**Kick-off: mobile concrete printing robot**

Building-research institutes and precast plants want to print mortar walls where they will stand, and then move on. We will build them a mobile concrete printing robot: a self-propelled vehicle with a robot arm and a mortar print head. The arm is to be our own, because these customers need open access to its drives and control. Plan for ten machines a year.

**Printing**
- From one parked position, lay mortar from floor level to 2.2 m high, up to 1.5 m beyond the vehicle's front and both sides.
- Deliver 3 litres a minute without pulsing, at 0.3 m/s, with the nozzle within 2 mm of its path.
- Carry 150 kg at the tool mount, which follows ISO 9409-1-125-6-M10, so that customers can fit other tools.

**Moving**
- Pass a gate 2.0 m wide and 3.5 m high, and line up along a wall where there is no room to swing round.
- Drive at 0.6 m/s, climb a 5 % ramp, and keep its grip where the floor is 20 mm out under one wheel.
- Drive for an hour without a cable.
- Weigh no more than 4 t, and be liftable by crane.

**Site**
- The customer's mixer and pump stand apart. The pump delivers in pulses through a hose with a DN32 cam coupling, and starts and stops on a contact.
- Power is 400 V three-phase from a 32 A outlet. The arm may take 12 kW of it continuously.
- Halls are at 5 to 35 °C, with mortar splashes. Everything that touches mortar is washed daily and must go back without adjustment.
- People work nearby. The machine must stop when someone comes close on any side, and meet ISO 10218.

We have our own machining, welding and assembly shops. Outside suppliers cover forgings, castings, mouldings, extrusions, sheet metal, gears, printed parts, rubber, heat treatment, coating and electronics.

# The design

**A long arm on a narrow vehicle**

The gate limits the width and the print zone sets the reach, so tipping comes first. I put the shoulder 330 mm out from the vertical axis A1 and 1,605 above the floor, with links of 1,150 and 1,220. The nozzle hangs 425 ahead of the wrist centre and 723 below it. At floor level, with the vehicle raised as far as it goes, the nozzle still reaches 2.49 m from A1.

I take 3.4 t for the whole machine. At full side reach I estimate that the arm and 150 kg tip it with 10 kN m. Four wheels on a rigid frame would lose contact on a floor that is 20 mm out, so the rear pair sits on a rocking axle. The vehicle then stands on a triangle, only 332 mm from centre to edge at the centre of gravity: 33.4 kN × 0.332 = 11.1 kN m. Braking the arm would tip it onto the rocking axle's stops. The polyurethane tyres also sink about 3 mm under a front wheel's 10 kN, which is more than the whole path tolerance.

So the arm works only with the vehicle standing on four electric jacks, 1,000 apart across it. They hold 33.4 × 0.5 = 16.7 kN m. Legs swung out to twice that width would hold double, but their feet would need 370 mm of clear floor beyond the body on each side, which a wall alongside doesn't leave. I keep the jacks inside the body and pay in speed: the safety board limits weight and inertia together to 13 kN m. Even then the two jacks on one side together carry about 16.7 + 13 = 29.7 kN, and each is rated at 30. A safety stop, though, cuts the drives' torque and leaves the arm to its spring brakes, which the board can't soften. Their stopping torque must be worked out, and the arm's speed limited so that such a stop can't tip the vehicle either; printing moves may stay as they are, but others may get slower.

**Moving sideways**

Steered wheels would need four more driven axes, each turning a wheel on the spot under up to 10 kN. Mecanum wheels go sideways with four drives in all. Each is 410 in diameter and has eight rollers at 45°. On the ramp, with 5 % rolling resistance, the pull is 3.3 kN, or 171 N m a wheel; the gearmotors are rated at 375. The wheel overhangs its bearings. At the root of the axle's Ø55 seat, 10 kN × 114 mm gives 70 MPa, and the rollers' side thrust at rated torque adds 23. This reverses at every turn, so the axle is quenched and tempered 42CrMo4 with a ground 4 mm root radius.

The wheel discs are 14 mm plate, laser cut, with tabs bent up and drilled in line after welding. Shims take up what error the bends leave. A roller comes out sideways after two M12 screws.

**Torque at the shoulder, weight at the wrist**

With the arm straight out, 150 kg at 2.8 m from A2 asks 4.1 kN m, and the links about 5 more. A 26 N m servo through 250:1 is rated at 5.5 kN m after losses. A larger motor and reducer would make the column heavier, so a hydropneumatic balancer pulls on the upper arm with up to 22 kN and gives up to 5.4 kN m. I estimate that 4.7 is left for the motor at the worst angle.

A3 needs about 3.7 kN m of its 4.5. A1 lifts nothing on level jacks; its 4.4 kN m accelerates roughly 2,600 kg m² at 1.7 rad/s². With the head upright, A4 and A5 see 150 kg at 425 mm, 625 N m of their 1,000. A6's 600 N m holds 150 kg up to 400 mm from its axis. All six reducers are bought cycloidal units with their own main bearings, and every arm motor has a spring-applied brake.

The three wrist motors could sit at the wrist. Compared with the forearm's rear, their 21 kg there would add about 330 N m at A2, two fifths of what it has spare, and put them among the splashes. I mount them on the forearm's rear and drive through three concentric shafts, Ø50, Ø35 and Ø20. The inner one turns at 220°/s × 120 / 6 = 4,400 rpm. A bearing halfway along the forearm and needle bearings between the shafts should keep its critical speed near 5,900, which has to be tested.

Over 30 K the aluminium forearm grows about 0.37 mm more than the steel shafts. That would upset the bevel gears, so the driving bevels sit on short stubs in the wrist, and the two inner shafts drive these through sliding keyed couplings. Both their meshes are shimmed on the bench.

**Castings, plate and sheet**

At ten a year I cast the links in sand with printed cores. A welded link would have to be closed round its inner bolting rings and then stress relieved. Base, column and upper arm are ductile iron, the last two with 15 mm walls. The forearm is A356 with 12 mm walls, since iron would weigh about 2.7 times as much out there. Machined faces get 3 mm of stock.

The chassis is mainly laser-cut S355, with two 15 mm girders that carry the front wheels, the jacks and the rocking axle's bulkheads. A weldment this long won't hold sheet-metal tolerances, so the end posts stand 3 mm back from their skins, with shim packs of 0 to 6 mm and slotted holes. Hose clamps and the junction box are sintered polyamide, which needs no tooling.

**A steady strand from a pulsing pump**

Printing straight from the hose would put the pump's pulses into the wall. The head therefore carries a hopper and a screw. Up to the level probe's tip the hopper holds about 8.5 litres, nearly three minutes' supply. The auger moves 876 mm² × 32 mm = 28 cm³ a turn, or 3.9 l/min at 140 rpm if it fills completely. An overflow below the inlet, with a cap that comes off at 0.2 bar, limits the pressure in the hopper.

The metal that carries the mortar is stainless, mostly 304. The auger runs in an HDPE liner, a wearing part that a key stops from turning. A Ø8 shoulder screw joins the auger to its drive shaft. At the 90 N m peak, the Ø24 end with its cross hole sees 90,000 / 1,946 = 46 MPa, about 69 at the hole's edge, against 120 in shear. For washing, the hose is uncoupled, four M6 screws release the hopper, and two dowels put it back in line with the auger.

**Hoses, power and stopping**

The arm's motor and resolver harnesses run through the shoulder and elbow axes and A1's 90 mm bore. The mortar hose stays outside where it can be changed, with a 2.6 m loop that serves both ends of A1's ±185°. On the wrist, the hoses hold the joints to about 90°.

Two 270° scanners stand at opposite corners, each 15 mm beyond both faces, so together they see along all four sides. They, the stop buttons and the contact edges feed a two-channel controller that removes torque from every arm, wheel and screw drive and opens the pump contact.

**Building and servicing it**

The chassis is welded and painted, then gets its jacks, axles, wheels, battery and electrics tray. The arm is built from the base outward with its wrist set on the bench, and craned onto the pedestal. Head, controller, hood and skins follow. A wheel comes out through its arch once the cover and bumper rail are off; the battery slides out through the far side.

**Check against the brief**

- Print zone: missed in part. At floor level, measured straight out from A1, the nozzle gets 1.62 m beyond the pendant cradle on the near side, 1.73 m beyond the far side and 1.76 m beyond the front. At 2.2 m high it gets 0.3 m further, 2.78 m from A1. Beside the vehicle's rear end and off its front corners it falls short of 1.5 m. With the hoses on the wrist it cannot print on the floor within about 1.5 m of A1, which is 0.8 m from the vehicle's side abeam of the arm. A longer arm would use up tipping margin, so I have to ask the buyer: may the vehicle park a second time to print in these places?
- 150 kg: met by the sums above, at reduced acceleration, for a load centred up to 425 mm ahead of the wrist centre and 400 mm from A6's axis. The arm's full speed and braking are not available on this vehicle. The tool mount is met: six M10 on a 125 circle, a Ø80 pilot and a Ø10 pin.
- 3 l/min without pulsing: to be tested; the screw must fill to 76 %.
- 2 mm at 0.3 m/s: to be tested on the jacks.
- Gate: met, at about 1.63 m wide over the pendant cradle and just under 3.0 m high with the arm folded back.
- Lining up along a wall: met; it drives sideways.
- 0.6 m/s: met, 0.70. Ramp: met on torque; grip on a wet floor is to be tested.
- 20 mm floor error: met; ±1.5° over the 1,108 track gives 29.
- One hour's driving: met; 13.4 kWh against about 4 kW on the ramp.
- 4 t: met at an estimated 3.4. Crane: met, with plumb slings. With 10 kN on each front wheel, the centre of gravity lies 1.29 m ahead of the rear rings, so a front ring whose neighbour hangs slack would take 3.4 × 1.29 / 2.12 = 2.07 t, or 2.9 with slings at 45°. The four hoist rings are therefore rated at 2.5 t each, and with each machine we deliver a bought lifting frame for 4 t, 2.12 m long and 1.4 wide, with four hooks; it isn't in the model yet. Its 2.5 m slings keep it above the folded arm. I put the centre of gravity some 0.2 m above the rings, so the machine could roll over in its slings if the crane hook hung low: the frame's chains are set to hold the hook at least 1 m above the frame, over the centre of gravity. The pump coupling stands above the far rear ring and must be unscrewed before lifting.
- Supply: met continuously. The arm's supply module is rated at 11 kW, and all loads together take 17 kVA, or 25 A. Short peaks against the 32 A fuses are to be tested.
- 5 to 35 °C and splashes: to be tested, above all the cabinet's heat.
- Washing: met by the dowelled hopper; its barrel seats on the lid, and the dowels have 0.05 mm of play.
- Pump: met, with a DN32 cam coupling and a run contact on the vehicle.
- Open access to drives and control: not shown. Both are bought, so I must settle their interfaces with the suppliers before ordering.
- People nearby and ISO 10218: missed until the arm's speed is limited for a stop on its spring brakes, which might tip the vehicle. The rest is to be assessed on the first machine.

Three weak spots remain. With a blocked nozzle, the auger's socket sees 179 MPa in bearing if the screw takes all the thrust, against a yield of 205. The column may shrink at the root of the balancer's boss, so the foundry must examine the first casting there. And A1 and the three wrist axes have no mechanical stops; A1's travel ends at the safety board's limits. Whether ISO 10218 accepts this must be settled before release; otherwise the base and column, and the wrist's castings, need stops.

The model that follows has no speed limit worked out for the spring brakes. I won't release it before this is settled and the buyer has agreed to parking twice.

design.py (build123d, millimetres) builds the pieces and their assembly, and ends with product, the parts list, where each made piece names the folder of its shop programs. Its other words: bodies: what moves as one, the first standing still; joins: how the copies of a body hold; joints: a tree, each at 0 in the pose drawn; stops: copies that meet at the end of a range; loops: pins that close a linkage; couples: gears, screws, belts and cables; rolls: how it runs on the floor; cables: drawn only; order: each copy with the way it comes from, and how far; show: about six seconds of the product at work; along: threaded on before the wire is fixed; yearly: how many are made in a year; spec: the ratings, loads, sizes and flows of such a product; drives: what moves each axis; tools: tool points with their payload. Part 1 of 7:

FILE: design.py
"""Mobile concrete printing robot: a Mecanum vehicle, a six-axis arm and a mortar extruder."""

import functools
import math
from bisect import bisect
from contextlib import contextmanager
from itertools import accumulate

from build123d import *


# ============================================================ axes and links
LENGTH, WIDTH, DECK_Z, CORNER = 2430, 1360, 810, 60  # vehicle over its skins
A1_X, FOOT_Z = 650, 960  # centre of the arm's foot
SHOULDER_OUT, SHOULDER_UP = 330, 645
UPPER_ARM, ELBOW_UP, FOREARM, HAND = 1150, 41, 1220, 215
LEAN = 47.5  # the upper arm rises at this angle toward the rear
SCREW_OUT = 210  # tool flange to the extruder's axis

ORANGE, GREY, BLACK = "#f26a0a paint", "#3c414b paint", "black paint"
S235, S355, DC01, C45, INOX = "mild steel S235", "structural steel S355", "steel DC01", "steel C45", "stainless steel 304"
IRON, A356, AL6061 = "ductile iron", "aluminium A356", "aluminium 6061-T6"
PITCH = {3: 0.5, 4: 0.7, 5: 0.8, 6: 1, 8: 1.25, 10: 1.5, 12: 1.75, 16: 2, 20: 2.5, 24: 3}
CLEAR = {3: 3.4, 4: 4.5, 5: 5.5, 6: 6.6, 8: 9, 10: 11, 12: 13.5, 16: 17.5, 20: 22, 24: 25}
CLINCH = {4: 5.4, 6: 8.7}  # holes for self-clinching nuts
UP, DOWN, FRONT, REAR, NEAR, FAR = (0, 0, 1), (0, 0, -1), (-1, 0, 0), (1, 0, 0), (0, -1, 0), (0, 1, 0)
PX, MX, PY, MY, PZ, MZ = REAR, FRONT, FAR, NEAR, UP, DOWN  # the same six ways in a piece's own axes
BOTTOM = (Align.CENTER, Align.CENTER, Align.MIN)
SLIP, EASY, STOCK = 0.04, 0.1, 3  # play of a spigot in its bore, and of one that lines itself up on a shaft; machining stock on castings
TIGHT, PRESS = 0.012, 0.03  # interference at a ball bearing's seat, and in a hub or at a drawn cup
SLIDE = 0.02  # play of a keyed hub or a locating pin that goes on by hand
TOOLING = 8.5  # fixture holes in castings and plates; the castings keep the lugs that they are held by
# Mastering: a pin through a fixture hole in each of two links fixes A1, A2 or A3, and a thinner one A5
MASTER_R, MASTER_PIN, MASTER_DEEP = {1: 256, 2: 224, 3: 176, 5: 95}, 6, 8
A2_RANGE, A3_RANGE, OVERRUN = (-140, -5), (-120, 168), 2  # the controller's limits; the buffers meet about so many degrees past them
STOP_D, STOP_HIGH, STOP_STUD = 46, 48, 20  # the buffers of A2 and A3
CARD = 0.5  # gaskets of oil-proof card

# ============================================================ pieces and their features
PIECES, MAKERS, FEATURES, _log = {}, {}, {}, []


def piece(name, **entry):
    """Enters a piece in the parts list, and keeps the features that its function draws for the shop."""

    def enter(function):
        @functools.cache
        @functools.wraps(function)
        def make():
            _log.clear()
            part = function()
            FEATURES[name] = list(_log)
            return part

        make.piece, PIECES[name], MAKERS[name] = name, entry, make
        return make

    return enter


def made(name, material, finish, **more):
    return piece(name, folder=name.lower().replace(" ", "_"), material=material, finish=finish, **more)


def bought(name, sold_as, finish=None, grams=None, material="steel", **more):
    return piece(name, bought=sold_as, **({"finish": finish, "material": material} if finish else {}), **({"grams": grams} if grams else {}), **more)


def note(kind, **sizes):
    _log.append(dict(kind=kind, **sizes))


def spigot(d):
    """A large spigot needs more play than a small one."""
    return d - max(SLIP, round(0.0005 * d, 2))


def polar(r, degrees):
    return r * math.cos(math.radians(degrees)), r * math.sin(math.radians(degrees))


def circle_of(d, count, start=0):
    return [polar(d / 2, start + 360 * k / count) for k in range(count)]


def corners(w, h, x=0, y=0):
    return [(x + a * w / 2, y + b * h / 2) for a, b in ((1, 1), (-1, 1), (-1, -1), (1, -1))]


def face(origin, way=PZ, x=None):
    """A plane on the work that looks out of it along way."""
    return Plane(origin, x_dir=x or (PY if abs(way[0]) > 0.9 else PX), z_dir=way)


def top(z, x=0, y=0):
    return face((x, y, z))


def under(z, x=0, y=0):
    return face((x, y, z), MZ)


def drum(d, z0, z1, on=Plane.XY, at=((0, 0),), mode=Mode.ADD):
    with Locations(*[on.location * Pos(x, y, z0) for x, y in at]):
        Cylinder(d / 2, z1 - z0, align=BOTTOM, mode=mode)


def hollow(d, z0, z1, on=Plane.XY, at=((0, 0),)):
    drum(d, z0, z1, on, at, Mode.SUBTRACT)


def rounded_outline(points, r=0):
    with BuildSketch() as outline:
        Polygon(*(points if sum(a[0] * b[1] - a[1] * b[0] for a, b in zip(points, points[1:] + points[:1])) > 0 else points[::-1]), align=None)
        if r:
            fillet(outline.vertices(), r)
    return outline.sketch


def pierced(sketch, *cuts):
    """The sketch less cuts: each is another sketch, or a diameter with its places."""
    with BuildSketch() as flat:
        add(sketch)
        for cut in cuts:
            if isinstance(cut, tuple):
                with Locations(list(cut[1])):
                    Circle(cut[0] / 2, mode=Mode.SUBTRACT)
            else:
                add(cut, mode=Mode.SUBTRACT)
    return flat.sketch


def disc(d):
    with BuildSketch() as round_:
        Circle(d / 2)
    return round_.sketch


def window(x0, x1, y0, y1, r=0):
    return rounded_outline(corners(x1 - x0, y1 - y0, (x0 + x1) / 2, (y0 + y1) / 2), r)


def prism(sketch, z0, z1, on=Plane.XY, mode=Mode.ADD):
    extrude(sketch.moved(on.offset(z0).location), z1 - z0, dir=on.z_dir, mode=mode)


def block(x0, x1, y0, y1, z0, z1, r=0, on=Plane.XY, mode=Mode.ADD):
    prism(window(x0, x1, y0, y1, r), z0, z1, on, mode)


def spun(points, r=0, on=Plane.XY, mode=Mode.ADD):
    """A body of revolution about the plane's normal, from points (radius, height)."""
    revolve(rounded_outline(points, r).moved(on.location * Plane.XZ.location), Axis(on.origin, on.z_dir), mode=mode)


def steps(z, *rows):
    """A stepped line from height z on: each row is a diameter and the height where it ends."""
    points = []
    for d, end in rows:
        points, z = points + [(d / 2, z), (d / 2, end)], end
    return points


def turned(outside, inside=(), edge=0.5):
    """A turned body about Z with its outside corners chamfered."""
    loop = [*outside, *(inside[::-1] or [(0, outside[-1][1]), (0, outside[0][1])])]
    profile = []
    for a, b, c in zip(loop[-1:] + loop, loop, loop[1:] + loop[:1]):
        come, go = Vector(b) - Vector(a), Vector(c) - Vector(b)
        size = min(edge, come.length / 2.5, go.length / 2.5)
        sharp = b[0] > 0 and size > 0.15 and come.normalized().cross(go.normalized()).Z > 0.99
        profile += [tuple(Vector(b) - come.normalized() * size)[:2], tuple(Vector(b) + go.normalized() * size)[:2]] if sharp else [b]
    note("turned", profile=profile)
    spun(profile)


def plate(sketch, t):
    note("plate", sketch=sketch, t=t)
    prism(sketch, 0, t)


def sheet_section(line, t, r):
    """Sheet of thickness t on the left of a line, with bends of inner radius r."""
    points = [Vector(p) for p in line]
    ways = [(b - a).normalized() for a, b in zip(points, points[1:])]
    lefts = [Vector(-w.Y, w.X) for w in ways]
    other = [p + (m + n) * (t / (1 + m.dot(n))) for p, m, n in zip(points, lefts[:1] + lefts, lefts + lefts[-1:])]
    with BuildSketch() as section_:
        add(rounded_outline([tuple(p)[:2] for p in points + other[::-1]]))
        for k in range(1, len(points) - 1):
            inner, outer = (other[k], points[k]) if ways[k - 1].cross(ways[k]).Z > 0 else (points[k], other[k])
            fillet(section_.vertices().sort_by_distance(inner)[0], r)
            fillet(section_.vertices().sort_by_distance(outer)[0], r + t)
    return section_.sketch


def folded(line, t, r, z0, z1, on=Plane.XY):
    note("folded", line=line, t=t, r=r, on=on)
    prism(sheet_section(line, t, r), z0, z1, on)


def box_tube(w, h, wall, length):
    """Rectangular tube along Z from 0."""
    note("sawn", section={"type": "box", "w": w, "h": h, "wall": wall, "r": 1.5 * wall}, length=length)
    prism(rounded_outline(corners(w, h), 1.5 * wall), 0, length)
    prism(rounded_outline(corners(w - 2 * wall, h - 2 * wall), 0.5 * wall), 0, length, mode=Mode.SUBTRACT)


def bent(d, r, points, wall=0):
    """Rod or tube bent through points with centre-line radius r."""
    note("bent", d=d, r=r, points=points, wall=wall)
    with BuildLine() as path:
        FilletPolyline(*points, radius=r)
    with BuildSketch(Plane(points[0], z_dir=Vector(points[1]) - Vector(points[0]))) as round_:
        Circle(d / 2)
        if wall:
            Circle(d / 2 - wall, mode=Mode.SUBTRACT)
    sweep(round_.sketch, path.wire())


def holes(on, at, d, depth, through=True, reamed=False):
    note("holes", on=on, at=at, d=d, depth=depth, through=through, reamed=reamed)
    hollow(d, -depth, 0, on, at)


def tapped(on, at, m, depth, through=False):
    """Tapped holes; a blind one is drilled three pitches past its thread."""
    note("tapped", on=on, at=at, m=m, depth=depth, through=through)
    hollow(m, -depth, 0, on, at)
    if not through:
        hollow(m - PITCH[m], -depth - 3 * PITCH[m], -depth, on, at)


def tooling(on, at, depth):
    note("tooling", on=on, at=at, d=TOOLING, depth=depth)
    hollow(TOOLING, -depth, 0, on, at)


def skim(on, d, inner=0, at=((0, 0),), high=STOCK):
    """A machined round face: all that stands up to high above it goes. inner: the part that is open already."""
    note("skim", on=on, at=at, d=d, inner=inner, high=high)
    hollow(d, 0, high + 1, on, at)


def bore(on, d, depth, core=0, lead=0.8, through=False):
    """A machined bore with its lead-in. core: the diameter that is open already."""
    note("bore", on=on, d=d, depth=depth, core=core, lead=lead, through=through)
    spun([(0, -depth), (d / 2, -depth), *([(d / 2, -lead)] if lead else []), (d / 2 + lead, 0), (0, 0)], on=on, mode=Mode.SUBTRACT)


def bores(on, at, d, depth):
    """Counterbores."""
    note("counterbores", on=on, at=at, d=d, depth=depth)
    hollow(d, -depth, 0, on, at)


def groove(d, root, z, wide):
    """A circlip's groove in a shaft or a bore, from height z up."""
    mouth = d / 2 + math.copysign(1, d - root)
    note("groove", d=d, root=root, z=z, wide=wide)
    spun([(root / 2, z), (mouth, z), (mouth, z + wide), (root / 2, z + wide)], mode=Mode.SUBTRACT)


def root_radius(shaft, d, z, r):
    """Rounds the inside corner where the diameter d meets a shoulder at height z."""
    note("root", d=d, z=z, r=r)
    fillet(shaft.edges().filter_by(GeomType.CIRCLE).sort_by_distance((d / 2, 0, z))[0], r)


def recess(on, w, h, r, depth):
    """A milled pocket or flat with round corners."""
    note("recess", on=on, w=w, h=h, r=r, depth=depth)
    block(-w / 2, w / 2, -h / 2, h / 2, -depth, 0, r, on, Mode.SUBTRACT)


def faced(on, side, cutter):
    """A square pad at the foot of a well, faced by a cutter that is wider than its holder."""
    note("faced", on=on, side=side, cutter=cutter)
    prism(rounded_outline(corners(side, side), cutter / 2), 0, STOCK + 1, on, Mode.SUBTRACT)


def keyway(d, z, key, depth):
    """The seat of a key (width, height, length) on the +X side of a shaft, its middle at height z."""
    on = face((d / 2, 0, z), PX, PZ)
    note("keyway", on=on, w=key[0], length=key[2], depth=depth)
    with BuildSketch() as slot:
        SlotOverall(key[2], key[0])
    prism(slot.sketch, -depth, 1, on, Mode.SUBTRACT)


def hub_keyway(d, key, depth, z0, z1):
    """The groove on the +X side of a bore for a key that lies depth deep in its shaft."""
    reach = d / 2 - depth + key[1] + 0.3
    note("broached", w=key[0], reach=reach, z0=z0, z1=z1)
    block(0, reach, -key[0] / 2, key[0] / 2, z0, z1, mode=Mode.SUBTRACT)


def thread(m, start, way, depth, male=False, pitch=None):
    return {"male": male, "d": m, "pitch": pitch or PITCH[m], "from": list(start), "to": list(Vector(start) + Vector(way) * depth)}


def threads(m, at, z, depth):
    """Tapped holes of a bought unit, from height z on along Z."""
    return [thread(m, (x, y, z), PZ, depth) for x, y in at]


# ============================================================ flowing bodies
def section(x, y0, y1, z0, z1, n, mid, slope, side):
    """The outline across X at x: y0 to y1 wide at height mid, z0 to z1 high. n: 2 an ellipse, 3 full, 6 nearly square; (above, below) if they differ. Both halves lean in from mid by slope, the draft."""
    y, half, edges = (y0 + y1) / 2, (y1 - y0) / 2, []
    for high, power in zip((z1 - mid, z0 - mid), n if isinstance(n, tuple) else (n, n)):
        if abs(high) < 1e-6:
            edges.append(Edge.make_line((x, y1, mid), (x, y0, mid)))
            continue
        lean = min(slope * abs(high), 0.6 * half)
        turns = [k * math.pi / 400 for k in range(401)]
        rise = [abs(math.sin(t)) ** (2 / power) if 0 < k < 400 else 0 for k, t in enumerate(turns)]
        fine = [Vector(x, y + (half - lean * r) * math.copysign(abs(math.cos(t)) ** (2 / power), math.cos(t)), mid + high * r) for t, r in zip(turns, rise)]
        run = [0, *accumulate((b - a).length for a, b in zip(fine, fine[1:]))]
        spots = [(bisect(run, s := run[-1] * k / 12) - 1, s) for k in range(1, 12)]
        points = [fine[0], *(fine[i] + (fine[i + 1] - fine[i]) * ((s - run[i]) / (run[i + 1] - run[i])) for i, s in spots), fine[-1]]
        ways = [Vector(0, -lean, way * high).normalized() * (run[-1] / 12) for way in (1, -1)]
        edges.append(Edge.make_spline(points, ways, parameters=list(range(13)), scale=False))
    return Wire([edges[side < 0], Edge.make_line((x, y0, mid), (x, y1, mid))] if side else edges)


def rounded(s, depth, how):
    """Rows that close the end s over depth: a "dome", a barrel about "y" or "z" (which narrows at its tip, for draft), or "flat" with an edge of that radius."""
    x, y0, y1, z0, z1, n, mid = s
    y, out = (y0 + y1) / 2, []
    for f in (0.12, 0.2, 0.3, 0.4, 0.5, 0.6, 0.7, 0.8, 0.87, 0.93, 0.97, 0.99, 1):
        fy, fz = {"dome": (f, f), "y": (1, f), "z": (f, 1 - (1 - f) ** 4 * 1.3), "flat": (1, 1)}[how]
        edge = abs(depth) * (1 - f) * (how == "flat")
        out.append((x + depth * (1 - math.sqrt(1 - f * f)), y + (y0 - y) * fy + edge, y + (y1 - y) * fy - edge, mid + (z0 - mid) * fz + edge, mid + (z1 - mid) * fz - edge, n, mid))
    return out


def even(rows):
    """Rows at even steps, on curves that pass through the given ones and never overshoot them: a loft through uneven sections bulges."""
    flat = [(*r[:5], *(r[5] if isinstance(r[5], tuple) else (r[5], r[5])), r[6]) for r in rows]
    steps = [math.hypot(b[0] - a[0], max(abs(v - u) for u, v in zip(a[1:5], b[1:5]))) for a, b in zip(flat, flat[1:])]
    rates = [[(v - u) / h for u, v in zip(a, b)] for a, b, h in zip(flat, flat[1:], steps)]
    slopes = [rates[0], *([2 * p * q / (p + q) if p * q > 0 else 0 for p, q in zip(a, b)] for a, b in zip(rates, rates[1:])), rates[-1]]
    out, count = [], min(max(round(sum(steps) / 15), 20), 40)
    for i in range(count):
        s, k = i * sum(steps) / (count - 1), 0
        while k < len(steps) - 1 and s > steps[k]:
            s, k = s - steps[k], k + 1
        t, h = s / steps[k], steps[k]
        r = [(1 + 2 * t) * (1 - t) ** 2 * a + t * (1 - t) ** 2 * h * p + t * t * (3 - 2 * t) * b + t * t * (t - 1) * h * q for a, b, p, q in zip(flat[k], flat[k + 1], slopes[k], slopes[k + 1])]
        out.append((*r[:5], (r[5], r[6]), r[7]))
    return out


def laid(rows, wall, start, end, past):
    rows = [(*r[:5], r[5] if len(r) > 5 else 2.5, r[6] if len(r) > 6 else (r[3] + r[4]) / 2) for r in rows]
    if wall:
        slope = lambda k, i: (rows[min(k + 1, len(rows) - 1)][i] - rows[max(k - 1, 0)][i]) / (rows[min(k + 1, len(rows) - 1)][0] - rows[max(k - 1, 0)][0])
        rows = [(r[0], *(r[i] + wall * math.hypot(1, slope(k, i)) * (1 if i % 2 else -1) for i in range(1, 5)), *r[5:]) for k, r in enumerate(rows)]
    for way, how in ((1, start), (-1, end)):
        first, rest = (rows[0], rows[1:]) if way > 0 else (rows[-1], rows[-2::-1])
        first = (first[0] + way * (wall if how else -past * bool(wall)), *first[1:])
        rows = ((rounded(first, way * max(how[0] - wall, 1), how[1]) if how else [first]) + rest)[::way]
    return even(rows)


def body(rows, wall=0.0, start=None, end=None, side=0, past=1.0, draft=1.5, at=Plane.XY):
    """A smooth solid along X through rows (x, y0, y1, z0, z1, n, mid); n and mid may be left off; mid = z0 (a flat bottom) is for solid bodies with square or dome ends only.
    start, end: (depth, "dome", "y", "z" or "flat") closes that end inside the first or last x, round or with an edge radius, and the next row lies further in than depth; None cuts it square and leaves it open.
    With wall: the room inside, which runs past an open end. side: 1 or -1 gives only what lies above or below mid; a room then reaches 1 past it, so that a half shell is the one less the other. at: where X, Y and Z lie."""
    rows = [(*r[:6], r[6] - side * bool(wall)) for r in laid(rows, wall, start, end, past)]
    near = [(rows[max(k - 1, 0)], rows[min(k + 1, len(rows) - 1)]) for k in range(len(rows))]
    steep = [min(math.hypot(1, max(abs(b[1] - a[1]), abs(b[2] - a[2])) / (b[0] - a[0])), 4) for a, b in near]
    return Solid.make_loft([at * section(*r, math.tan(math.radians(draft)) * s, side) for r, s in zip(rows, steep)])


# ============================================================ arm: gear units
# Cycloidal units about Z: the case bears on z = 0, its spigot points down, the carrier's face is at "out".
GEARS = {
    1: dict(flange=464, thick=20, pcd=430, bolts=20, m=12, spigot=370, back=108, body=400, high=28, out=37, carrier=300, out_pcd=250, out_bolts=12, out_m=16),
    2: dict(flange=390, thick=25, pcd=355, bolts=20, m=16, spigot=320, back=12, body=324, high=95, out=105, carrier=280, out_pcd=220, out_bolts=12, out_m=16),
    3: dict(flange=322, thick=18, pcd=296, bolts=16, m=12, spigot=266, back=60, body=270, high=54, out=64, carrier=220, out_pcd=170, out_bolts=10, out_m=16),
    4: dict(flange=226, thick=15, pcd=206, bolts=16, m=8, spigot=180, back=60, body=188, high=24, out=31, carrier=170, out_pcd=150, out_bolts=8, out_m=10),
    5: dict(flange=176, thick=12, pcd=163, bolts=16, m=6, spigot=150, back=34, body=150, high=18, out=-41, carrier=122, out_pcd=98, out_bolts=11, out_m=10),
    6: dict(flange=158, thick=12, pcd=142, bolts=12, m=6, spigot=126, back=30, body=130, high=22, out=27, carrier=112, out_pcd=98, out_bolts=12, out_m=8),
}
# The carriers' screws are of grade 12.9. By friction they hold 3000 N m at A5 and 2100 N m at A6.
# The screws of the cases of A5 and A6 are of grade 12.9 too, and are tightened to 15 kN.
PILOT = 5  # depth of the carriers' and motors' seats


def case_bolts(axis):
    g = GEARS[axis]
    return circle_of(g["pcd"], g["bolts"], 180 / g["bolts"])


def carrier_bolts(axis):
    g = GEARS[axis]
    if axis == 4:  # above and below the wrist's neck
        return [polar(g["out_pcd"] / 2, a + turn) for a in (66, 82, 98, 114) for turn in (0, 180)]
    if axis == 5:  # none over the neck's bore
        return circle_of(g["out_pcd"], g["out_bolts"] + 1, 180)[1:]
    return circle_of(g["out_pcd"], g["out_bolts"], 180 / g["out_bolts"])


# Servo motors about Z: the flange bears on z = 0, the shaft points up. pcd is that of the four corner screws.
# The standard servo frames 180 (spigot 114.3, bolt circle 200, shaft 35) and 130 (spigot 110, bolt circle 145, shaft 24).
# plugs and cables: power with brake (4 x 4 or 4 x 1.5 mm2, and a pair), and resolver.
BIG = dict(side=180, flange=16, length=245, pilot=114.3, pcd=200, m=12, shaft=35, journal=40, collar=0, reach=58, key=(10, 8, 45), seat=5, rotor=92, cap=132, flank=37, plugs=(30, 22), cables=(15, 8))
SMALL = dict(side=126, flange=12, length=236, pilot=110, pcd=145, m=8, shaft=24, journal=30, collar=25, reach=80.5, key=(8, 7, 50), seat=4, rotor=62, cap=96, flank=29.5, plugs=(22, 22), cables=(11, 8))


def motor_bolts(motor):
    return circle_of(motor["pcd"], 4, 45)


# ============================================================ arm: base, in the frame of the foot
BASE_TOP, FOOT_HIGH = 180, 42
FOOT_BOLT_R, FOOT_BOLT_GAP = 460, 110
FEET = (45, 135, 225, 315)
BOX_SEAT, BOX_WAY, BOX_WAY_Y = (355, 174), 80, 44  # x and z of the junction box's seat; the cables' way into it
BOX_BOLTS = corners(70, 220)


def on_feet(*spots):
    return [tuple(Vector(s).rotate(Axis.Z, a))[:2] for a in FEET for s in spots]


FOOT_BOLTS = on_feet((FOOT_BOLT_R, FOOT_BOLT_GAP / 2), (FOOT_BOLT_R, -FOOT_BOLT_GAP / 2))
BASE_TOOLING = circle_of(880, 4)


@functools.cache
def base_casting():
    seat = BASE_TOP - PILOT - 32
    side = face((0, 0, 0), PX, PY)
    with BuildPart() as room:
        spun([(0, -10), (420, -10), (330, 146), (0, 146)])
        prism(rounded_outline([(-393, -10), (393, -10), (302, 150), (-302, 150)]), -500, 500, side, Mode.INTERSECT)
        block(250, 410, -112, 112, -10, 150, 16)
        for a in FEET:
            block(165, 430, -9, 9, 30, 160, on=Plane(Rot(0, 0, a)), mode=Mode.SUBTRACT)  # ribs to the feet
        hollow(310, seat - STOCK, 160)
    with BuildPart() as base:
        with BuildSketch(Plane.XZ) as cone:
            Polygon((0, 10), (452, 10), (452, 34), (420, 36), (338, 170), (172, 172), (166, BASE_TOP + STOCK), (0, BASE_TOP + STOCK), align=None)
            fillet(cone.vertices().sort_by_distance((338, 170))[0], 28)
            fillet(cone.vertices().sort_by_distance((420, 36))[0], 14)
        revolve(axis=Axis.Z)
        for s in (1, -1):  # the flat flanks
            prism(rounded_outline([(s * 388, 37), (s * 470, 37), (s * 470, 200), (s * 296, 200)]), -300, 300, side, Mode.SUBTRACT)
        block(250, 428, -130, 130, 20, BOX_SEAT[1] + STOCK, 30)  # seat of the junction box
        for a in FEET:
            block(385, 492, -95, 95, -STOCK, FOOT_HIGH + STOCK, 26, Plane(Rot(0, 0, a)))
        add(room.part, mode=Mode.SUBTRACT)
        for x in (-212, 212):  # fork slots
            block(x - 70, x + 70, 72, 142, -500, 500, 16, face((0, 0, 0), MY, PX), Mode.SUBTRACT)
        block(-74, 74, 72, 200, 272, 500, 16, face((0, 0, 0), (*polar(1, 194), 0), (*polar(1, 284), 0)), Mode.SUBTRACT)  # notch
        block(-56, 56, 80, 146, 290, 500, 16, face((0, 0, 0), (*polar(1, 160), 0), (*polar(1, 250), 0)), Mode.SUBTRACT)  # window
        hollow(110, 100, 200)
        hollow(BOX_WAY, 100, 200, at=[(BOX_SEAT[0], BOX_WAY_Y)])
    return base.part


@made("Base", IRON, BLACK)
def make_base():
    g = GEARS[1]
    seat = BASE_TOP - PILOT - 32
    with BuildPart() as base:
        add(base_casting())
        tooling(top(36), BASE_TOOLING, 26)
        skim(under(0), 240, at=circle_of(880, 4, 45))
        skim(under(seat), 296, 110)
        skim(top(BASE_TOP), 340, 110)
        bore(top(BASE_TOP), g["carrier"], PILOT, 110)
        holes(top(BASE_TOP - PILOT), carrier_bolts(1), CLEAR[g["out_m"]], 32)
        skim(top(FOOT_HIGH), 52, at=FOOT_BOLTS)
        holes(top(FOOT_HIGH), FOOT_BOLTS, CLEAR[24], FOOT_HIGH)
        recess(top(BOX_SEAT[1] + STOCK + 1, BOX_SEAT[0] - 14), 200, 280, 12, STOCK + 1)
        tapped(top(BOX_SEAT[1], BOX_SEAT[0]), BOX_BOLTS, 6, 12)
        holes(top(BASE_TOP - 8), [(-MASTER_R[1], 0)], TOOLING, 12, through=False)  # mastering hole of A1
    return base.part


# ============================================================ arm: column. X forward, Y up, Z to the far side, as for all links
NECK_D, NECK_Y, MOTOR1_Y, MOTOR1_BACK = 466, 212, 345, 135
COLUMN_WALL, POD_D, POD_BORE = 15, 412, 312
POD_SOLID = (-65, 20, 110)  # over this sector the pod's two walls are one, so that the shoulder ring feeds them
COLUMN_ROWS = [(-300, 400, 650, -84, 62, 3, 0), (-240, 346, 654, -160, 72, 3, 0), (-160, 322, 666, -204, 82, 3, 0), (-60, 312, 690, -228, 90, (3, 2.8), 0), (40, 306, 738, -244, 84, (3, 2.6), 0),
               (140, 322, 798, -248, 44, (4, 2.4), 0), (230, 366, 838, -236, 22, (5, 2.2), 0), (325, 434, 848, -200, 20, (5, 2), 0), (532, 434, 848, -200, 20, (5, 2), 0)]
COLUMN_ENDS = dict(start=(24, "flat"), end=(203, "dome"))
TAIL_Z = (-42, 58)  # the rear frame that carries the balancer
ANCHOR, BALANCER_Z, ANCHOR_FACE = (-478, 568), 172, 151.9
ANCHOR_DEEP = 40
# A box round the A1 motor ties the tail to the neck and the pod. Its far wall lies close to the balancer's pull.
TIE_FACE, TIE_Y, TIE_WALL, WELL = 113, (326, 644), 17, 188
TIE_PLAN = [(-306, TAIL_Z[0]), (-306, TAIL_Z[1]), (-256, TIE_FACE), (-10, TIE_FACE), (124, 50), (124, TAIL_Z[0])]  # X and Z
TIE_ROOM = [(-276, -24), (-276, 54), (-240, TIE_FACE - TIE_WALL), (-16, TIE_FACE - TIE_WALL), (100, 38), (100, -24)]
HOSE_BRACKET_BOLTS = [(x, 420) for x in (-220, -150, -80)]
SIGN_AT, SIGN_SIZE = (36, 525, -250), (236, 200)
GUIDE_BOLTS = [(-425, 612), (-385, 612)]
NECK_LUGS = (35, 90, 145)
NECK_TOOLING = [polar(MASTER_R[1], a + turn) for a in NECK_LUGS for turn in (-3, 0, 3)]
COLUMN_WAY, COLUMN_WAY_D = (8, 0), 86  # the cables pass the column's floor here
COLUMN_LUGS = [(-380, 661), tuple(Vector(SHOULDER_OUT, SHOULDER_UP) + Vector(polar(MASTER_R[2], -73)))[:2], (-264, 314)]
BUFFER_R, BUFFER_ANGLE, BUFFER_SEAT = 226, -92, 92  # the shoulder's buffer on the upper arm
STOP_LUG, STOP_LUG_TOP = 52, BUFFER_SEAT - 8  # length and height of the two lugs that it meets
NECK_FACE = face((0, NECK_Y, 0), MY, PX)  # its y is the link's Z
MOTOR1_SEAT = face((-MOTOR1_BACK, MOTOR1_Y, 0), PY, PX)


def pod_way(wall):
    """The opening round the A2 motor, which widens toward the rear and downward."""
    rings = [(100, 0, 0, 0), (-46, 0, 0, 0), (-290, -10, -24, 10)]
    return Solid.make_loft([Wire.make_circle(POD_BORE / 2 + wall + more, top(z, SHOULDER_OUT + x, SHOULDER_UP + y)) for z, x, y, more in rings], ruled=True)


def throat(wall):
    """The flare from the neck up to the pod."""
    rows = [(338, 0, 0, 228, 228), (378, 34, -30, 246, 176), (430, 110, -66, 250, 122), (500, 190, -76, 240, 92)]
    return Solid.make_loft([Wire([Edge.make_ellipse(a - wall, b - wall, face((x, y, z), PY, PX))]) for y, x, z, a, b in rows])


@functools.cache
def column_casting():
    upright, pod = face((0, 0, 0), PY, PX), top(0, SHOULDER_OUT, SHOULDER_UP)
    tie, tie_room = (rounded_outline([(x, -z) for x, z in outline], 12) for outline in (TIE_PLAN, TIE_ROOM))
    with BuildPart() as box:
        prism(tie, *TIE_Y, upright)
        prism(rounded_outline([(-228, TIE_Y[0]), (-340, 388), (-340, TIE_Y[0])]), -200, 200, mode=Mode.SUBTRACT)
    with BuildPart() as room:
        add(body(COLUMN_ROWS, COLUMN_WALL, **COLUMN_ENDS))
        add(throat(COLUMN_WALL + 9))
        block(-320, TIE_ROOM[0][0], 200, 700, -300, 300, mode=Mode.SUBTRACT)
        prism(tie_room, TIE_Y[0], TIE_Y[1] - TIE_WALL - 5, upright)
        block(-320, 600, 200, MOTOR1_Y + STOCK, -300, 300, mode=Mode.SUBTRACT)
        add(pod_way(17), mode=Mode.SUBTRACT)
        hollow(POD_D + 50, -6, 200, pod)
        hollow(POD_D - 8, -44, 0, pod)
        prism(rounded_outline([(0, 0), *[polar(POD_D, a) for a in POD_SOLID]]), -200, 0, pod, Mode.SUBTRACT)
    with BuildPart() as column:
        add(body(COLUMN_ROWS, **COLUMN_ENDS))
        spun([(0, NECK_Y - STOCK), (NECK_D / 2, NECK_Y - STOCK), (NECK_D / 2, 322), (NECK_D / 2 + 4, 326), (NECK_D / 2 + 2, MOTOR1_Y + 5), (0, MOTOR1_Y + 5)], on=upright)
        add(throat(0))
        spun([(0, -44), (POD_D / 2 - 12, -44), (POD_D / 2, -24), (POD_D / 2, 25 + STOCK), (0, 25 + STOCK)], on=pod)
        add(box.part)
        prism(rounded_outline([(-200, 300), (-340, 378), (-470, 486), (-526, 540), (-526, 626), (-440, 642), (-200, 640)], 30), *TAIL_Z)
        prism(rounded_outline([(-306, 588), (-470, 588), (-334, 440), (-306, 430)], 10), -60, 80, mode=Mode.SUBTRACT)
        spun([(0, TAIL_Z[1] - 5), (50, TAIL_Z[1] - 5), (34, ANCHOR_FACE + STOCK), (0, ANCHOR_FACE + STOCK)], on=top(0, *ANCHOR))
        block(SIGN_AT[0] - 70, SIGN_AT[0] + 70, SIGN_AT[1] - 50, SIGN_AT[1] + 50, SIGN_AT[2], -205, 20)  # pad under the sign
        drum(52, NECK_Y + 8, NECK_Y + 32, upright, [polar(245, -a) for a in NECK_LUGS])
        drum(30, NECK_Y + 2, NECK_Y + 26, upright, [polar(NECK_D / 2, a) for a in (38, 62)])  # the zero marks' bosses
        drum(44, -12, 12, at=[(-380, 653)])
        drum(44, -12, 12, at=[(SHOULDER_OUT + 62, SHOULDER_UP - 206)])
        block(-280, -220, 296, 332, -12, 12, 14)
        for limit, s in zip(A2_RANGE, (1, -1)):  # stop lugs of A2
            lug = Plane(pod.location * Rot(0, 0, BUFFER_ANGLE - limit + s * OVERRUN) * Plane.XZ.location)
            sides = sorted((s * STOP_D / 2, s * (STOP_D / 2 + STOP_LUG)))
            prism(rounded_outline([(180, -30), (206, -30), (242, 16), (242, STOP_LUG_TOP), (213, STOP_LUG_TOP), (213, 25), (180, 25)], 4), -sides[1], -sides[0], lug)
        block(0, 700, SHOULDER_UP + POD_D / 2 + 0.5, 1000, -100, 200, mode=Mode.SUBTRACT)
        add(room.part, mode=Mode.SUBTRACT)
        add(pod_way(0), mode=Mode.SUBTRACT)
        hollow(GEARS[1]["spigot"] - 2 * STOCK, NECK_Y - 10, 324, upright)
        well = rounded_outline(corners(WELL, WELL), 12)  # of the A1 motor, with its raised pad
        prism(well, STOCK, 560, MOTOR1_SEAT, Mode.SUBTRACT)
        prism(pierced(well, rounded_outline(corners(174, 174), 34)), -2, STOCK, MOTOR1_SEAT, Mode.SUBTRACT)
        block(-MOTOR1_BACK, 64, -52, 52, MOTOR1_Y + STOCK, 900, 44, upright, Mode.SUBTRACT)  # way of its plugs and of the harnesses
        block(90, 230, 500, 660, -170, -50, 30, mode=Mode.SUBTRACT)  # way of the A2 cables
        hollow(COLUMN_WAY_D, 300, 400, upright, [COLUMN_WAY])
        hollow(BIG["pilot"] - 2 * STOCK, 300, 400, upright, [(-MOTOR1_BACK, 0)])
        for x, z in case_bolts(1):  # windows over the neck's threads
            out = Vector(x, 0, z).normalized()
            block(-17, 17, -20, 20, -14, 40, 5, Plane((x, NECK_Y + 52, z), x_dir=Vector(PY).cross(out), z_dir=out), Mode.SUBTRACT)
    return column.part


@made("Column", IRON, ORANGE)
def make_column():
    g1, g2, shoulder = GEARS[1], GEARS[2], top(25, SHOULDER_OUT, SHOULDER_UP)
    with BuildPart() as column:
        add(column_casting())
        tooling(NECK_FACE.offset(-8), NECK_TOOLING, 24)
        tooling(top(12), COLUMN_LUGS, 24)
        skim(NECK_FACE, NECK_D + 6, g1["spigot"] - 2 * STOCK)
        bore(NECK_FACE, g1["spigot"], 14, g1["spigot"] - 2 * STOCK)
        tapped(NECK_FACE, case_bolts(1), g1["m"], 32, through=True)
        faced(MOTOR1_SEAT, BIG["side"], 63)
        bore(MOTOR1_SEAT, BIG["pilot"], MOTOR1_Y - 322, BIG["pilot"] - 2 * STOCK)
        for ahead in (True, False):  # the rear two end in the neck's wall
            tapped(MOTOR1_SEAT, [p for p in motor_bolts(BIG) if (p[0] > 0) == ahead], BIG["m"], MOTOR1_Y - (324 if ahead else 322), through=ahead)
        skim(shoulder, POD_D + 12, POD_BORE, high=28)
        bore(shoulder, g2["flange"] + 2, 25, POD_BORE)
        bore(shoulder.offset(-25), g2["spigot"], 14, POD_BORE)
        tapped(shoulder.offset(-25), case_bolts(2), g2["m"], 26)
        skim(top(ANCHOR_FACE, *ANCHOR), 76)
        bore(top(ANCHOR_FACE, *ANCHOR), 35, ANCHOR_DEEP)
        tapped(top(ANCHOR_FACE - ANCHOR_DEEP, *ANCHOR), [(0, 0)], 12, 26)
        tapped(under(TAIL_Z[0]), [(x, -y) for x, y in GUIDE_BOLTS], 8, 18)
        tapped(top(TIE_FACE), HOSE_BRACKET_BOLTS, 8, 12)
    return column.part


# ============================================================ arm: upper arm, from A2 along X
UPPER_WALL, SKIRT_Z, LUG_R = 15, 45, 260
HUB_FACE, HEAD_FACE = 272, 338  # outer faces at A2 and A3
UPPER_ROWS = [(-198, -198, 198, 110, 258, 3.2, 180), (10, -198, 198, 110, 268, 3.2, 180), (250, -190, 158, 126, 318, 3, 212), (600, -156, 132, 150, 348, 2.8, 245),
              (880, -140, 126, 166, 350, 2.8, 255), (1140, -156, 156, 200, 332, 3.4, 262), (1306, -156, 156, 200, 332, 3.4, 262)]
UPPER_ENDS = dict(start=(198, "z"), end=(156, "z"))
ELBOW_FACE = 135  # the forearm's face for the A3 unit
HUB_SEAT, HEAD_SEAT = GEARS[2]["out"] + 40, ELBOW_FACE + GEARS[3]["out"] + 36  # where the carriers' screws bear
HUB_OPEN, HEAD_OPEN = 274, 230
CONDUIT_PADS, CONDUIT_BOLTS = [(420, -118, 346), (850, -92, 358)], [(0, 38), (0, -38)]
BUFFERS = [polar(BUFFER_R, BUFFER_ANGLE)]
UPPER_LUGS = [polar(MASTER_R[2], -137), *[(UPPER_ARM + x, y) for x, y in (polar(MASTER_R[3], 10), polar(MASTER_R[3], -47))]]


@functools.cache
def upper_arm_casting():
    elbow = top(0, UPPER_ARM)
    with BuildPart() as room:
        add(body(UPPER_ROWS, UPPER_WALL, **UPPER_ENDS))
        hollow(340, 0, HUB_SEAT + STOCK)
        hollow(270, 0, HEAD_SEAT + STOCK, elbow)
        hollow(HUB_OPEN + 44, HUB_FACE - 34, 400)
        hollow(HEAD_OPEN + 44, HEAD_FACE - 30, 400, elbow)
        for x, y, z in CONDUIT_PADS:  # the pads are cored out from inside, so that they freeze with the wall
            block(x - 10, x + 10, y - 31, y + 31, 250, z - 18, 8)
    with BuildPart() as arm:
        add(body(UPPER_ROWS, **UPPER_ENDS))
        spun([(0, SKIRT_Z - STOCK), (197, SKIRT_Z - STOCK), (201, 104), (207, 110), (207, 150), (184, 186), (0, 186)])
        spun([(0, 216), (172, 216), (158, HUB_FACE + STOCK), (0, HUB_FACE + STOCK)])
        spun([(0, 172), (156, 172), (161, 230), (150, 262), (0, 262)], on=elbow)
        spun([(0, 290), (146, 290), (137, HEAD_FACE + STOCK), (0, HEAD_FACE + STOCK)], on=elbow)
        prism(rounded_outline([(-82, 160), (82, 160), (26, LUG_R + 10), (-26, LUG_R + 10)], 6), BALANCER_Z - 16, BALANCER_Z + 16)  # balancer's lug
        drum(62, BALANCER_Z - 20 - STOCK, BALANCER_Z + 20 + STOCK, at=[(0, LUG_R)])
        for x, y in BUFFERS:
            drum(58, BUFFER_SEAT, 138, at=[(x * 0.97, y * 0.97)])
        for x, y, z in CONDUIT_PADS:
            block(x - 24, x + 24, y - 48, y + 48, 268, z, 12)
        drum(52, 156, 180, at=[polar(212, -137)])
        drum(52, 236, 260, at=[(UPPER_ARM + 162, 28), (UPPER_ARM + 112, -119)])
        add(room.part, mode=Mode.SUBTRACT)
        hollow(GEARS[2]["body"] + 12, 0, GEARS[2]["out"] - PILOT - STOCK)
        hollow(GEARS[3]["body"] + 12, 100, ELBOW_FACE + GEARS[3]["out"] - PILOT - STOCK, elbow)
        hollow(HUB_OPEN, HUB_SEAT + STOCK, 400)
        hollow(HUB_OPEN + 8, HUB_FACE - 14, 400)
        hollow(HEAD_OPEN, HEAD_SEAT + STOCK, 400, elbow)
        hollow(120, 0, 200)
        hollow(90, 100, 300, elbow)
        hollow(54, 100, 240, at=[(857, 30)])
    return arm.part


@made("Upper arm", IRON, ORANGE)
def make_upper_arm():
    with BuildPart() as arm:
        add(upper_arm_casting())
        tooling(top(180), UPPER_LUGS[:1], 24)
        tooling(top(260), UPPER_LUGS[1:], 24)
        for axis, x, inner, seat, outer, mouth, core in ((2, 0, GEARS[2]["out"], HUB_SEAT, HUB_FACE, HUB_OPEN, 120), (3, UPPER_ARM, ELBOW_FACE + GEARS[3]["out"], HEAD_SEAT, HEAD_FACE, HEAD_OPEN, 90)):
            g = GEARS[axis]
            skim(under(inner - PILOT, x), g["carrier"] + 20, core)
            bore(under(inner - PILOT, x), g["carrier"], PILOT, core)
            skim(top(seat, x), g["out_pcd"] + 26, core)
            holes(top(seat, x), carrier_bolts(axis), CLEAR[g["out_m"]], seat - inner)
            skim(top(outer, x), mouth + 52, mouth, high=40)
            tapped(top(outer, x), circle_of(mouth + 22, 6), 6, 12)
        skim(under(SKIRT_Z), 404, GEARS[2]["body"] + 12)
        skim(top(BALANCER_Z + 20, 0, LUG_R), 66)
        skim(under(BALANCER_Z - 20, 0, LUG_R), 66)
        bore(top(BALANCER_Z + 20, 0, LUG_R), 39, 40, through=True)
        for x, y, z in CONDUIT_PADS:
            tapped(top(z, x, y), CONDUIT_BOLTS, 6, 12)
        tapped(under(BUFFER_SEAT), [(x, -y) for x, y in BUFFERS], STOP_STUD, 34)
    return arm.part


# ============================================================ arm: forearm, from A3 along X
FORE_WALL, MOUTH_X, BACK_X, MOTOR3_Z, FORE_SIDE = 12, 947, -235, -138, -160.5
FORE_ROWS = [(BACK_X - STOCK, -136, 172, -158, 158, 4.5, 0), (-150, -140, 172, -158, 158, 4.2, 0), (0, -128, 176, -160, 128, 3.8, 0), (170, -110, 182, -160, 126, 3.2, 0),
             (400, -86, 166, -132, 120, 2.3, 0), (600, -75, 157, -116, 116, 2, 0), (MOUTH_X + STOCK, -73, 155, -114, 114, 2, 0)]
GEAR_WALL = (-168, -138)  # carries the outer wrist tube and its seal, and shuts the gear room
WRIST_GEAR = dict(module=2.5, teeth=40, wide=16)
WRIST_MOTORS = {axis: polar(WRIST_GEAR["module"] * WRIST_GEAR["teeth"], a) for axis, a in ((4, 270), (5, 30), (6, 150))}  # to the far side and up from the forearm's axis
PLATE_BOLTS = [(105, -126), (-105, -126), (135, -32), (-135, -32), (0, 110)]
PLATE_DOWELS, GEAR_OPENING = [(118, -80), (-118, -80)], 112
OIL_FILLER, OIL_PORTS = (0, 42), [(90, -40), (-84, -146)]  # level and drain. The spur gears run in a bath of gear oil ISO VG 68
STEADY_X, SIDE_PAD, STEADY_D, STEADY_BOLTS = 376, 128, 84, circle_of(106, 4, 45)  # the wrist shafts' middle bearing, on the far side
POST_AT, POST_BOLTS = (252, 122), circle_of(70, 4, 45)  # the elbow's stop, on the far side
FORE_RIBS, FORE_RIB = (-208, -182, -156), [(-40, -150), (-56, -167), (-100, -157), (-130, -135), (-144, -98), (-136, -66), (-100, -90)]
# Two cheeks swell out of the near side toward the A3 motor: the x of each one's tip, where the tip lies, and its outline at the motor's bay.
CHEEK_ROOT, FORE_CHEEKS = 166, [(580, (-32, -84), [(-10, -146), (-32, -161), (-88, -142), (-104, -78), (-60, -90)]), (540, (122, -80), [(50, -148), (76, -165), (148, -142), (174, -78), (110, -90)])]
CLAMP_PAD, DISTRIBUTOR_PAD, DISTRIBUTOR_SIZE = (195, 222, -48), (-60, 182, 24), (140, 150, 76)
DISTRIBUTOR_BOLTS = corners(DISTRIBUTOR_SIZE[0] - 20, DISTRIBUTOR_SIZE[1] - 20)
FORE_LUGS = [(x + side, y) for x, y in ((92, -178), (-196, 189), (330, 188)) for side in (-7, 7)]
LUG_HOLE, LUG_SEAT_D, LUG_SEATS = (88, -176, 0), 14, (-17, 22)  # the hole through the stop lug starts and ends on cast flats
FORE_STANDING = [LUG_HOLE, *[(CLAMP_PAD[0], CLAMP_PAD[1] - 12, CLAMP_PAD[2] + z) for z in (-50, 20)]]  # fixture holes along X
FORE_BOSSES = [(377, 8, -139), (243, 2, FORE_SIDE)]
MOUTH, BACK = face((MOUTH_X, ELBOW_UP, 0), PX, MZ), face((BACK_X, ELBOW_UP, 0), MX, PZ)
STEADY_SEAT, POST_SEAT = top(SIDE_PAD, STEADY_X, ELBOW_UP), top(SIDE_PAD, *POST_AT)


def forearm_cheek(tip_x, tip, outline):
    root = rounded_outline(outline, 10).faces()[0]
    small = root.scale(0.1)
    small = small.moved(Pos(Vector(tip) - small.center()))
    return Solid.make_loft([face((x, 0, 0), PX, PY) * end.outer_wire() for x, end in ((CHEEK_ROOT, root), (tip_x, small))], ruled=True)

@functools.cache
def forearm_casting():
    along = face((0, ELBOW_UP, 0), MX, PZ)
    with BuildPart() as room:
        add(body(FORE_ROWS, FORE_WALL))
        block(MOUTH_X - 36, 1000, -200, 200, -200, 200, mode=Mode.SUBTRACT)
        block(-300, BACK_X + 20, -200, 200, -200, 200, mode=Mode.SUBTRACT)
        block(*GEAR_WALL, -200, 200, -200, 200, mode=Mode.SUBTRACT)
        block(-147, 182, -114, 260, -200, MOTOR3_Z + 22, mode=Mode.SUBTRACT)
        hollow(340, ELBOW_FACE - 34, 200)
        hollow(94, -32, 0, POST_SEAT)
    cheeks = [forearm_cheek(*cheek) for cheek in FORE_CHEEKS]
    with BuildPart() as forearm:
        add(body(FORE_ROWS))
        add(cheeks)
        for x in FORE_RIBS:
            prism(rounded_outline(FORE_RIB, 12), -5, 5, face((x, 0, 0), PX, PY))
        drum(128, -32, STOCK, STEADY_SEAT)
        drum(96, -60, STOCK, POST_SEAT)
        spun([(0, 20), (128, 20), (163, 92), (163, ELBOW_FACE + STOCK), (0, ELBOW_FACE + STOCK)])
        block(CLAMP_PAD[0] - 26, CLAMP_PAD[0] + 26, -CLAMP_PAD[2] - 98, -CLAMP_PAD[2] + 98, 150, CLAMP_PAD[1], 14, face((0, 0, 0), PY, PX))
        prism(rounded_outline(corners(*DISTRIBUTOR_SIZE[:2]), 10), -32, 0, face(DISTRIBUTOR_PAD, PY, PX))
        prism(rounded_outline([(40, -100), (150, -100), (88, -232)], 22), -14, 14)  # stop lug
        for ends in ((-40, LUG_SEATS[0]), (LUG_SEATS[1], 40)):
            hollow(LUG_SEAT_D, *ends, face(LUG_HOLE, PX))
        drum(50, -14, 14, at=[(-196, 178), (330, 177)])
        for x, y, z in FORE_BOSSES:
            drum(30, z, z + 16, at=[(x, y)])
        prism(rounded_outline([(-128, -103), (166, -98), (166, 300), (-128, 300)], 24), -220, MOTOR3_Z - STOCK, mode=Mode.SUBTRACT)  # bay of the A3 motor
        block(-300, 600, -200, 200, -200, FORE_SIDE, mode=Mode.SUBTRACT)
        add(room.part, mode=Mode.SUBTRACT)
        hollow(GEARS[3]["spigot"] - 2 * STOCK, 66, 200)
        hollow(BIG["pilot"] - 2 * STOCK, -200, -60)
        hollow(GEARS[4]["spigot"] - 2 * STOCK, -MOUTH_X - 10, -MOUTH_X + 60, along)
        hollow(STEADY_D - 2 * STOCK, -50, 10, STEADY_SEAT)
        hollow(64, 100, 300, along)
        hollow(44, -GEAR_WALL[0] - 8, -GEAR_WALL[0] + 1, along, WRIST_MOTORS.values())  # room for the pinions' screws
        hollow(GEAR_OPENING, -BACK_X - 30, -BACK_X + 10, along, [(0, 0), *WRIST_MOTORS.values()])
    return forearm.part


@made("Forearm", A356, ORANGE)
def make_forearm():
    g3, g4 = GEARS[3], GEARS[4]
    with BuildPart() as forearm:
        add(forearm_casting())
        tooling(top(14), [*FORE_LUGS, polar(MASTER_R[3], -62)], 28)
        for x, y, z in FORE_STANDING:
            tooling(face((x + 36, y, z), PX), [(0, 0)], 72)
        skim(top(ELBOW_FACE), 334, g3["spigot"] - 2 * STOCK, high=27)
        bore(top(ELBOW_FACE), g3["spigot"], 14, g3["spigot"] - 2 * STOCK)
        tapped(top(ELBOW_FACE), case_bolts(3), g3["m"], 22)
        recess(under(MOTOR3_Z - STOCK - 1), 184, 184, 12, STOCK + 1)
        bore(under(MOTOR3_Z), BIG["pilot"], 8, BIG["pilot"] - 2 * STOCK)
        tapped(under(MOTOR3_Z), motor_bolts(BIG), BIG["m"], 22, through=True)
        skim(MOUTH, 236, g4["spigot"] - 2 * STOCK)
        bore(MOUTH, g4["spigot"], 14, g4["spigot"] - 2 * STOCK)
        tapped(MOUTH, case_bolts(4), g4["m"], 18)
        skim(BACK, 440, 100)
        bore(BACK.offset(BACK_X - GEAR_WALL[0]), 80 - TIGHT, 16, 64)
        bore(BACK.offset(BACK_X - GEAR_WALL[0] - 16), 72, 9, 64, lead=0)
        tapped(BACK, PLATE_BOLTS, 8, 14)
        holes(BACK, PLATE_DOWELS, 8, 13, through=False, reamed=True)
        holes(BACK, OIL_PORTS, 10, 24)
        skim(STEADY_SEAT, 134, STEADY_D - 2 * STOCK)
        bore(STEADY_SEAT, STEADY_D, 32, STEADY_D - 2 * STOCK, through=True)
        tapped(STEADY_SEAT, STEADY_BOLTS, 8, 14)
        skim(POST_SEAT, 102)
        tapped(POST_SEAT, POST_BOLTS, 12, 22)
        holes(top(114, MOUTH_X - 12, ELBOW_UP), [(0, 0)], MASTER_PIN, MASTER_DEEP, through=False, reamed=True)
        tapped(face((CLAMP_PAD[0], CLAMP_PAD[1], CLAMP_PAD[2]), PY, PZ), [(82, 0), (-82, 0)], 8, 18)
        tapped(face(DISTRIBUTOR_PAD, PY, PX), DISTRIBUTOR_BOLTS, 6, 10)
        for x, y, z in FORE_BOSSES:
            tapped(under(z, x, y), [(0, 0)], 10, 10)
    return forearm.part


STEADY_BLADE = 16


@made("Shaft steady", AL6061, ORANGE)
def make_shaft_steady():
    """A plug in the forearm's side. Its eye carries the outer wrist shaft halfway along"""
    end, flat = -SIDE_PAD - STEADY_D / 2, (STEADY_D - STEADY_BLADE) / 2
    eye = face((STEADY_BLADE / 2, 0, -SIDE_PAD), PX, PZ)
    with BuildPart() as steady:
        turned(steps(end, (STEADY_D - EASY, 0), (126, 8)), edge=0.8)
        holes(top(8), STEADY_BOLTS, CLEAR[8], 8)
        for side in (PX, MX):
            recess(face((side[0] * STEADY_D / 2, 0, -SIDE_PAD + 12), side, PZ), 140, STEADY_D + 26, 12, flat)
        bore(eye, 58, STEADY_BLADE, lead=0, through=True)
        bore(eye, 65 - TIGHT, 10, 58)
    return steady.part


POST_HIGH = 80


@made("Elbow stop", C45, "blackened steel")
def make_elbow_stop():
    """Holds a buffer out in the upper arm's way, at both ends of A3"""
    with BuildPart() as post:
        turned(steps(0, (94, 14), (STOP_D + 2, POST_HIGH)), edge=0.8)
        holes(top(14), POST_BOLTS, CLEAR[12], 14)
        tapped(top(POST_HIGH), [(0, 0)], STOP_STUD, 34)
    return post.part


# ============================================================ wrist, about the wrist centre
DRUM_BACK, DRUM_FRONT, HEAD_D, HEAD_HALF = 242, 190, 124, 45
DRUM_SEAT, DRUM_SEAT_Y = DRUM_FRONT + 2, 59  # the A4 screws' heads bear on two milled flats, which begin so far off the axis
CHEEK_IN, CHEEK_OUT, CHEEK_D = 50, 110, 202
NOSE_X, NOSE_HALF, NOSE_TOP = 172, 80, 82
GEAR5_Z, BELT_FLOOR, BELT_SPAN = 86, -74, 115
HOUSING_D, HOUSING_SEAT, HOUSING_FLANGE, HOUSING_BOLTS = 72, (160, 226), 104, circle_of(88, 4, 45)  # the bevel housing; lengths behind the wrist centre
TRUNNION_BOLTS = circle_of(62, 6, 30)
COVER_BOLTS = [(30, 71), (30, -71), (-88, 0), (150, 30), (150, -30)]
KEEPER_D, KEEPER_BOLTS, TENSIONER_AT = 52, circle_of(43, 3), (58, 38.9)
CAP_BOLTS = circle_of(190, 4, 45)
DRUM_FACE = face((-DRUM_BACK - PILOT, 0, 0), MX, PZ)
NOSE = face((NOSE_X, 0, 0), PX, MZ)
KEY_5, KEY_6, KEY_16, KEY_8 = (5, 5, 14), (6, 6, 14), (16, 10, 100), (8, 7, 32)
WRIST_TOOLING = circle_of(150, 2)


@functools.cache
def wrist_body_casting():
    along = face((0, 0, 0), MX, PZ)
    with BuildPart() as wrist:
        drum(HEAD_D, -HEAD_HALF - STOCK, HEAD_HALF + STOCK)
        block(-HEAD_HALF, HEAD_HALF, -HEAD_HALF, HEAD_HALF, 10, DRUM_FRONT, 14, along)
        spun([(0, 164), (44, 164), (62, DRUM_FRONT), (94, DRUM_FRONT), (98, DRUM_FRONT + 6), (98, 214), (101, 218), (101, DRUM_BACK + PILOT + STOCK), (0, DRUM_BACK + PILOT + STOCK)], on=along)
        hollow(66, -34, 300, along)
        hollow(58, 0, 60)
        hollow(38, -60, 0)
    return wrist.part


@made("Wrist body", IRON, ORANGE)
def make_wrist_body():
    g = GEARS[4]
    with BuildPart() as wrist:
        add(wrist_body_casting())
        tooling(DRUM_FACE.offset(STOCK), WRIST_TOOLING, DRUM_BACK + PILOT + STOCK - DRUM_FRONT)
        skim(DRUM_FACE, 208, 66)
        bore(DRUM_FACE, g["carrier"], PILOT, 66)
        seat = DRUM_FACE.offset(HOUSING_SEAT[1] - DRUM_BACK - PILOT)
        bore(DRUM_FACE.offset(-PILOT), HOUSING_FLANGE + 2, DRUM_BACK - HOUSING_SEAT[1], 66)
        bore(seat, HOUSING_D, HOUSING_SEAT[1] - HOUSING_SEAT[0], 66)
        tapped(seat, HOUSING_BOLTS, 6, 12)
        holes(DRUM_FACE.offset(-PILOT), carrier_bolts(4), CLEAR[g["out_m"]], DRUM_BACK - DRUM_FRONT)
        for side in (PY, MY):
            recess(face((18 - DRUM_SEAT, side[1] * 97, 0), side, PX), 36, 180, 12, 97 - DRUM_SEAT_Y)
        skim(top(HEAD_HALF), HEAD_D + 6, 58)
        bore(top(HEAD_HALF), 64, 34, 58)
        tapped(top(HEAD_HALF), carrier_bolts(5), GEARS[5]["out_m"], 15)
        skim(under(-HEAD_HALF), HEAD_D + 6, 38)
        bore(under(-HEAD_HALF), 44, 22, 38)
        tapped(under(-HEAD_HALF), TRUNNION_BOLTS, 6, 11)
        for z, x in ((HEAD_HALF, -MASTER_R[5]), (101, 10 - DRUM_BACK)):
            holes(top(z, x), [(0, 0)], MASTER_PIN, MASTER_DEEP, through=False, reamed=True)
    return wrist.part


def hull(*rounds):
    """The outline round circles (x, radius) on the X axis."""
    upper = []
    for (x0, r0), (x1, r1) in zip(rounds, rounds[1:]):
        a = math.degrees(math.acos((r0 - r1) / (x1 - x0)))
        upper += [Vector(x0, 0) + Vector(polar(r0, a)), Vector(x1, 0) + Vector(polar(r1, a))]
    with BuildSketch() as outline:
        add(rounded_outline([(p.X, p.Y) for p in upper] + [(p.X, -p.Y) for p in upper[::-1]]))
        for x, r in rounds:
            with Locations((x, 0)):
                Circle(r)
    return outline.sketch


@functools.cache
def swing_housing_casting():
    along, r = face((0, 0, 0), PX, MZ), CHEEK_D / 2
    with BuildPart() as housing:
        prism(rounded_outline([(-NOSE_TOP, -58), (-60, -NOSE_HALF), (88, -NOSE_HALF), (CHEEK_OUT + STOCK, -55), (CHEEK_OUT + STOCK, 55), (88, NOSE_HALF), (-60, NOSE_HALF), (-NOSE_TOP, 58)], 8), 0, NOSE_X + STOCK, along)
        prism(rounded_outline([(-20, 120), (-20, -120), (140, -120), (86, -30), (86, 30), (140, 120)]), -CHEEK_IN, CHEEK_IN, mode=Mode.SUBTRACT)
        spun([(0, CHEEK_IN), (r - 4, CHEEK_IN), (r, CHEEK_IN + 4), (r, CHEEK_OUT + STOCK), (0, CHEEK_OUT + STOCK)])
        spun([(0, -CHEEK_IN), (r - 4, -CHEEK_IN), (r, -CHEEK_IN - 4), (r, -92), (r - 8, -96), (r - 10, -CHEEK_OUT - STOCK), (0, -CHEEK_OUT - STOCK)])
        prism(hull((-84, 32), (0, 84)), -CHEEK_OUT - STOCK, -CHEEK_IN - 8)
        prism(hull((0, 66), (BELT_SPAN, 36)), -130, BELT_FLOOR, mode=Mode.SUBTRACT)
        hollow(38, -130, BELT_FLOOR, at=[(TENSIONER_AT[0], -TENSIONER_AT[1])])
        drum(KEEPER_D + 6, BELT_FLOOR - STOCK, BELT_FLOOR, at=[(BELT_SPAN, 0)])
        prism(rounded_outline([(94, -22), (94, 22), (112, 50), (140, 50), (140, -50), (112, -50)], 4), -44, 34, mode=Mode.SUBTRACT)
        hollow(GEARS[6]["spigot"] - 2 * STOCK, 138, 200, along)
        hollow(GEARS[5]["spigot"] - 2 * STOCK, 0, 130)
        hollow(GEARS[5]["flange"] + 2 - 2 * STOCK, GEAR5_Z + STOCK, 130)
        hollow(102, -130, 0)
    return housing.part


@made("Swing housing", A356, ORANGE)
def make_swing_housing():
    g5, g6 = GEARS[5], GEARS[6]
    with BuildPart() as housing:
        add(swing_housing_casting())
        skim(top(CHEEK_OUT), CHEEK_D + 6, g5["flange"] - 4)
        bore(top(CHEEK_OUT), g5["flange"] + 2, CHEEK_OUT - GEAR5_Z, g5["spigot"] - 2 * STOCK)
        bore(top(GEAR5_Z), g5["spigot"], GEAR5_Z - CHEEK_IN, g5["spigot"] - 2 * STOCK, through=True)
        tapped(top(GEAR5_Z), case_bolts(5), g5["m"], 15)
        tapped(top(CHEEK_OUT), CAP_BOLTS, 5, 10)
        holes(top(CHEEK_OUT), [(-MASTER_R[5], 0)], MASTER_PIN, CHEEK_OUT - CHEEK_IN, reamed=True)  # under the cap
        holes(top(NOSE_TOP), [(NOSE_X - 20, 0)], MASTER_PIN, MASTER_DEEP, through=False, reamed=True)
        recess(under(-CHEEK_OUT - STOCK - 1, 30), 340, 240, 12, STOCK + 1)
        bore(under(BELT_FLOOR), 110 - TIGHT, 18, 102)
        skim(under(BELT_FLOOR, BELT_SPAN), KEEPER_D + 10)
        holes(under(BELT_FLOOR, BELT_SPAN), [(0, 0)], 24, 30)
        bore(under(BELT_FLOOR, BELT_SPAN), 35 - TIGHT, 27)
        tapped(under(BELT_FLOOR, BELT_SPAN), KEEPER_BOLTS, 4, 8)
        tapped(under(BELT_FLOOR), [TENSIONER_AT], 5, 11)
        tapped(under(-CHEEK_OUT), COVER_BOLTS, 5, 10)
        skim(NOSE, 260, g6["spigot"] - 2 * STOCK)
        bore(NOSE, g6["spigot"], g6["back"] + 2, g6["spigot"] - 2 * STOCK)
        tapped(NOSE, case_bolts(6), g6["m"], 15)
    return housing.part
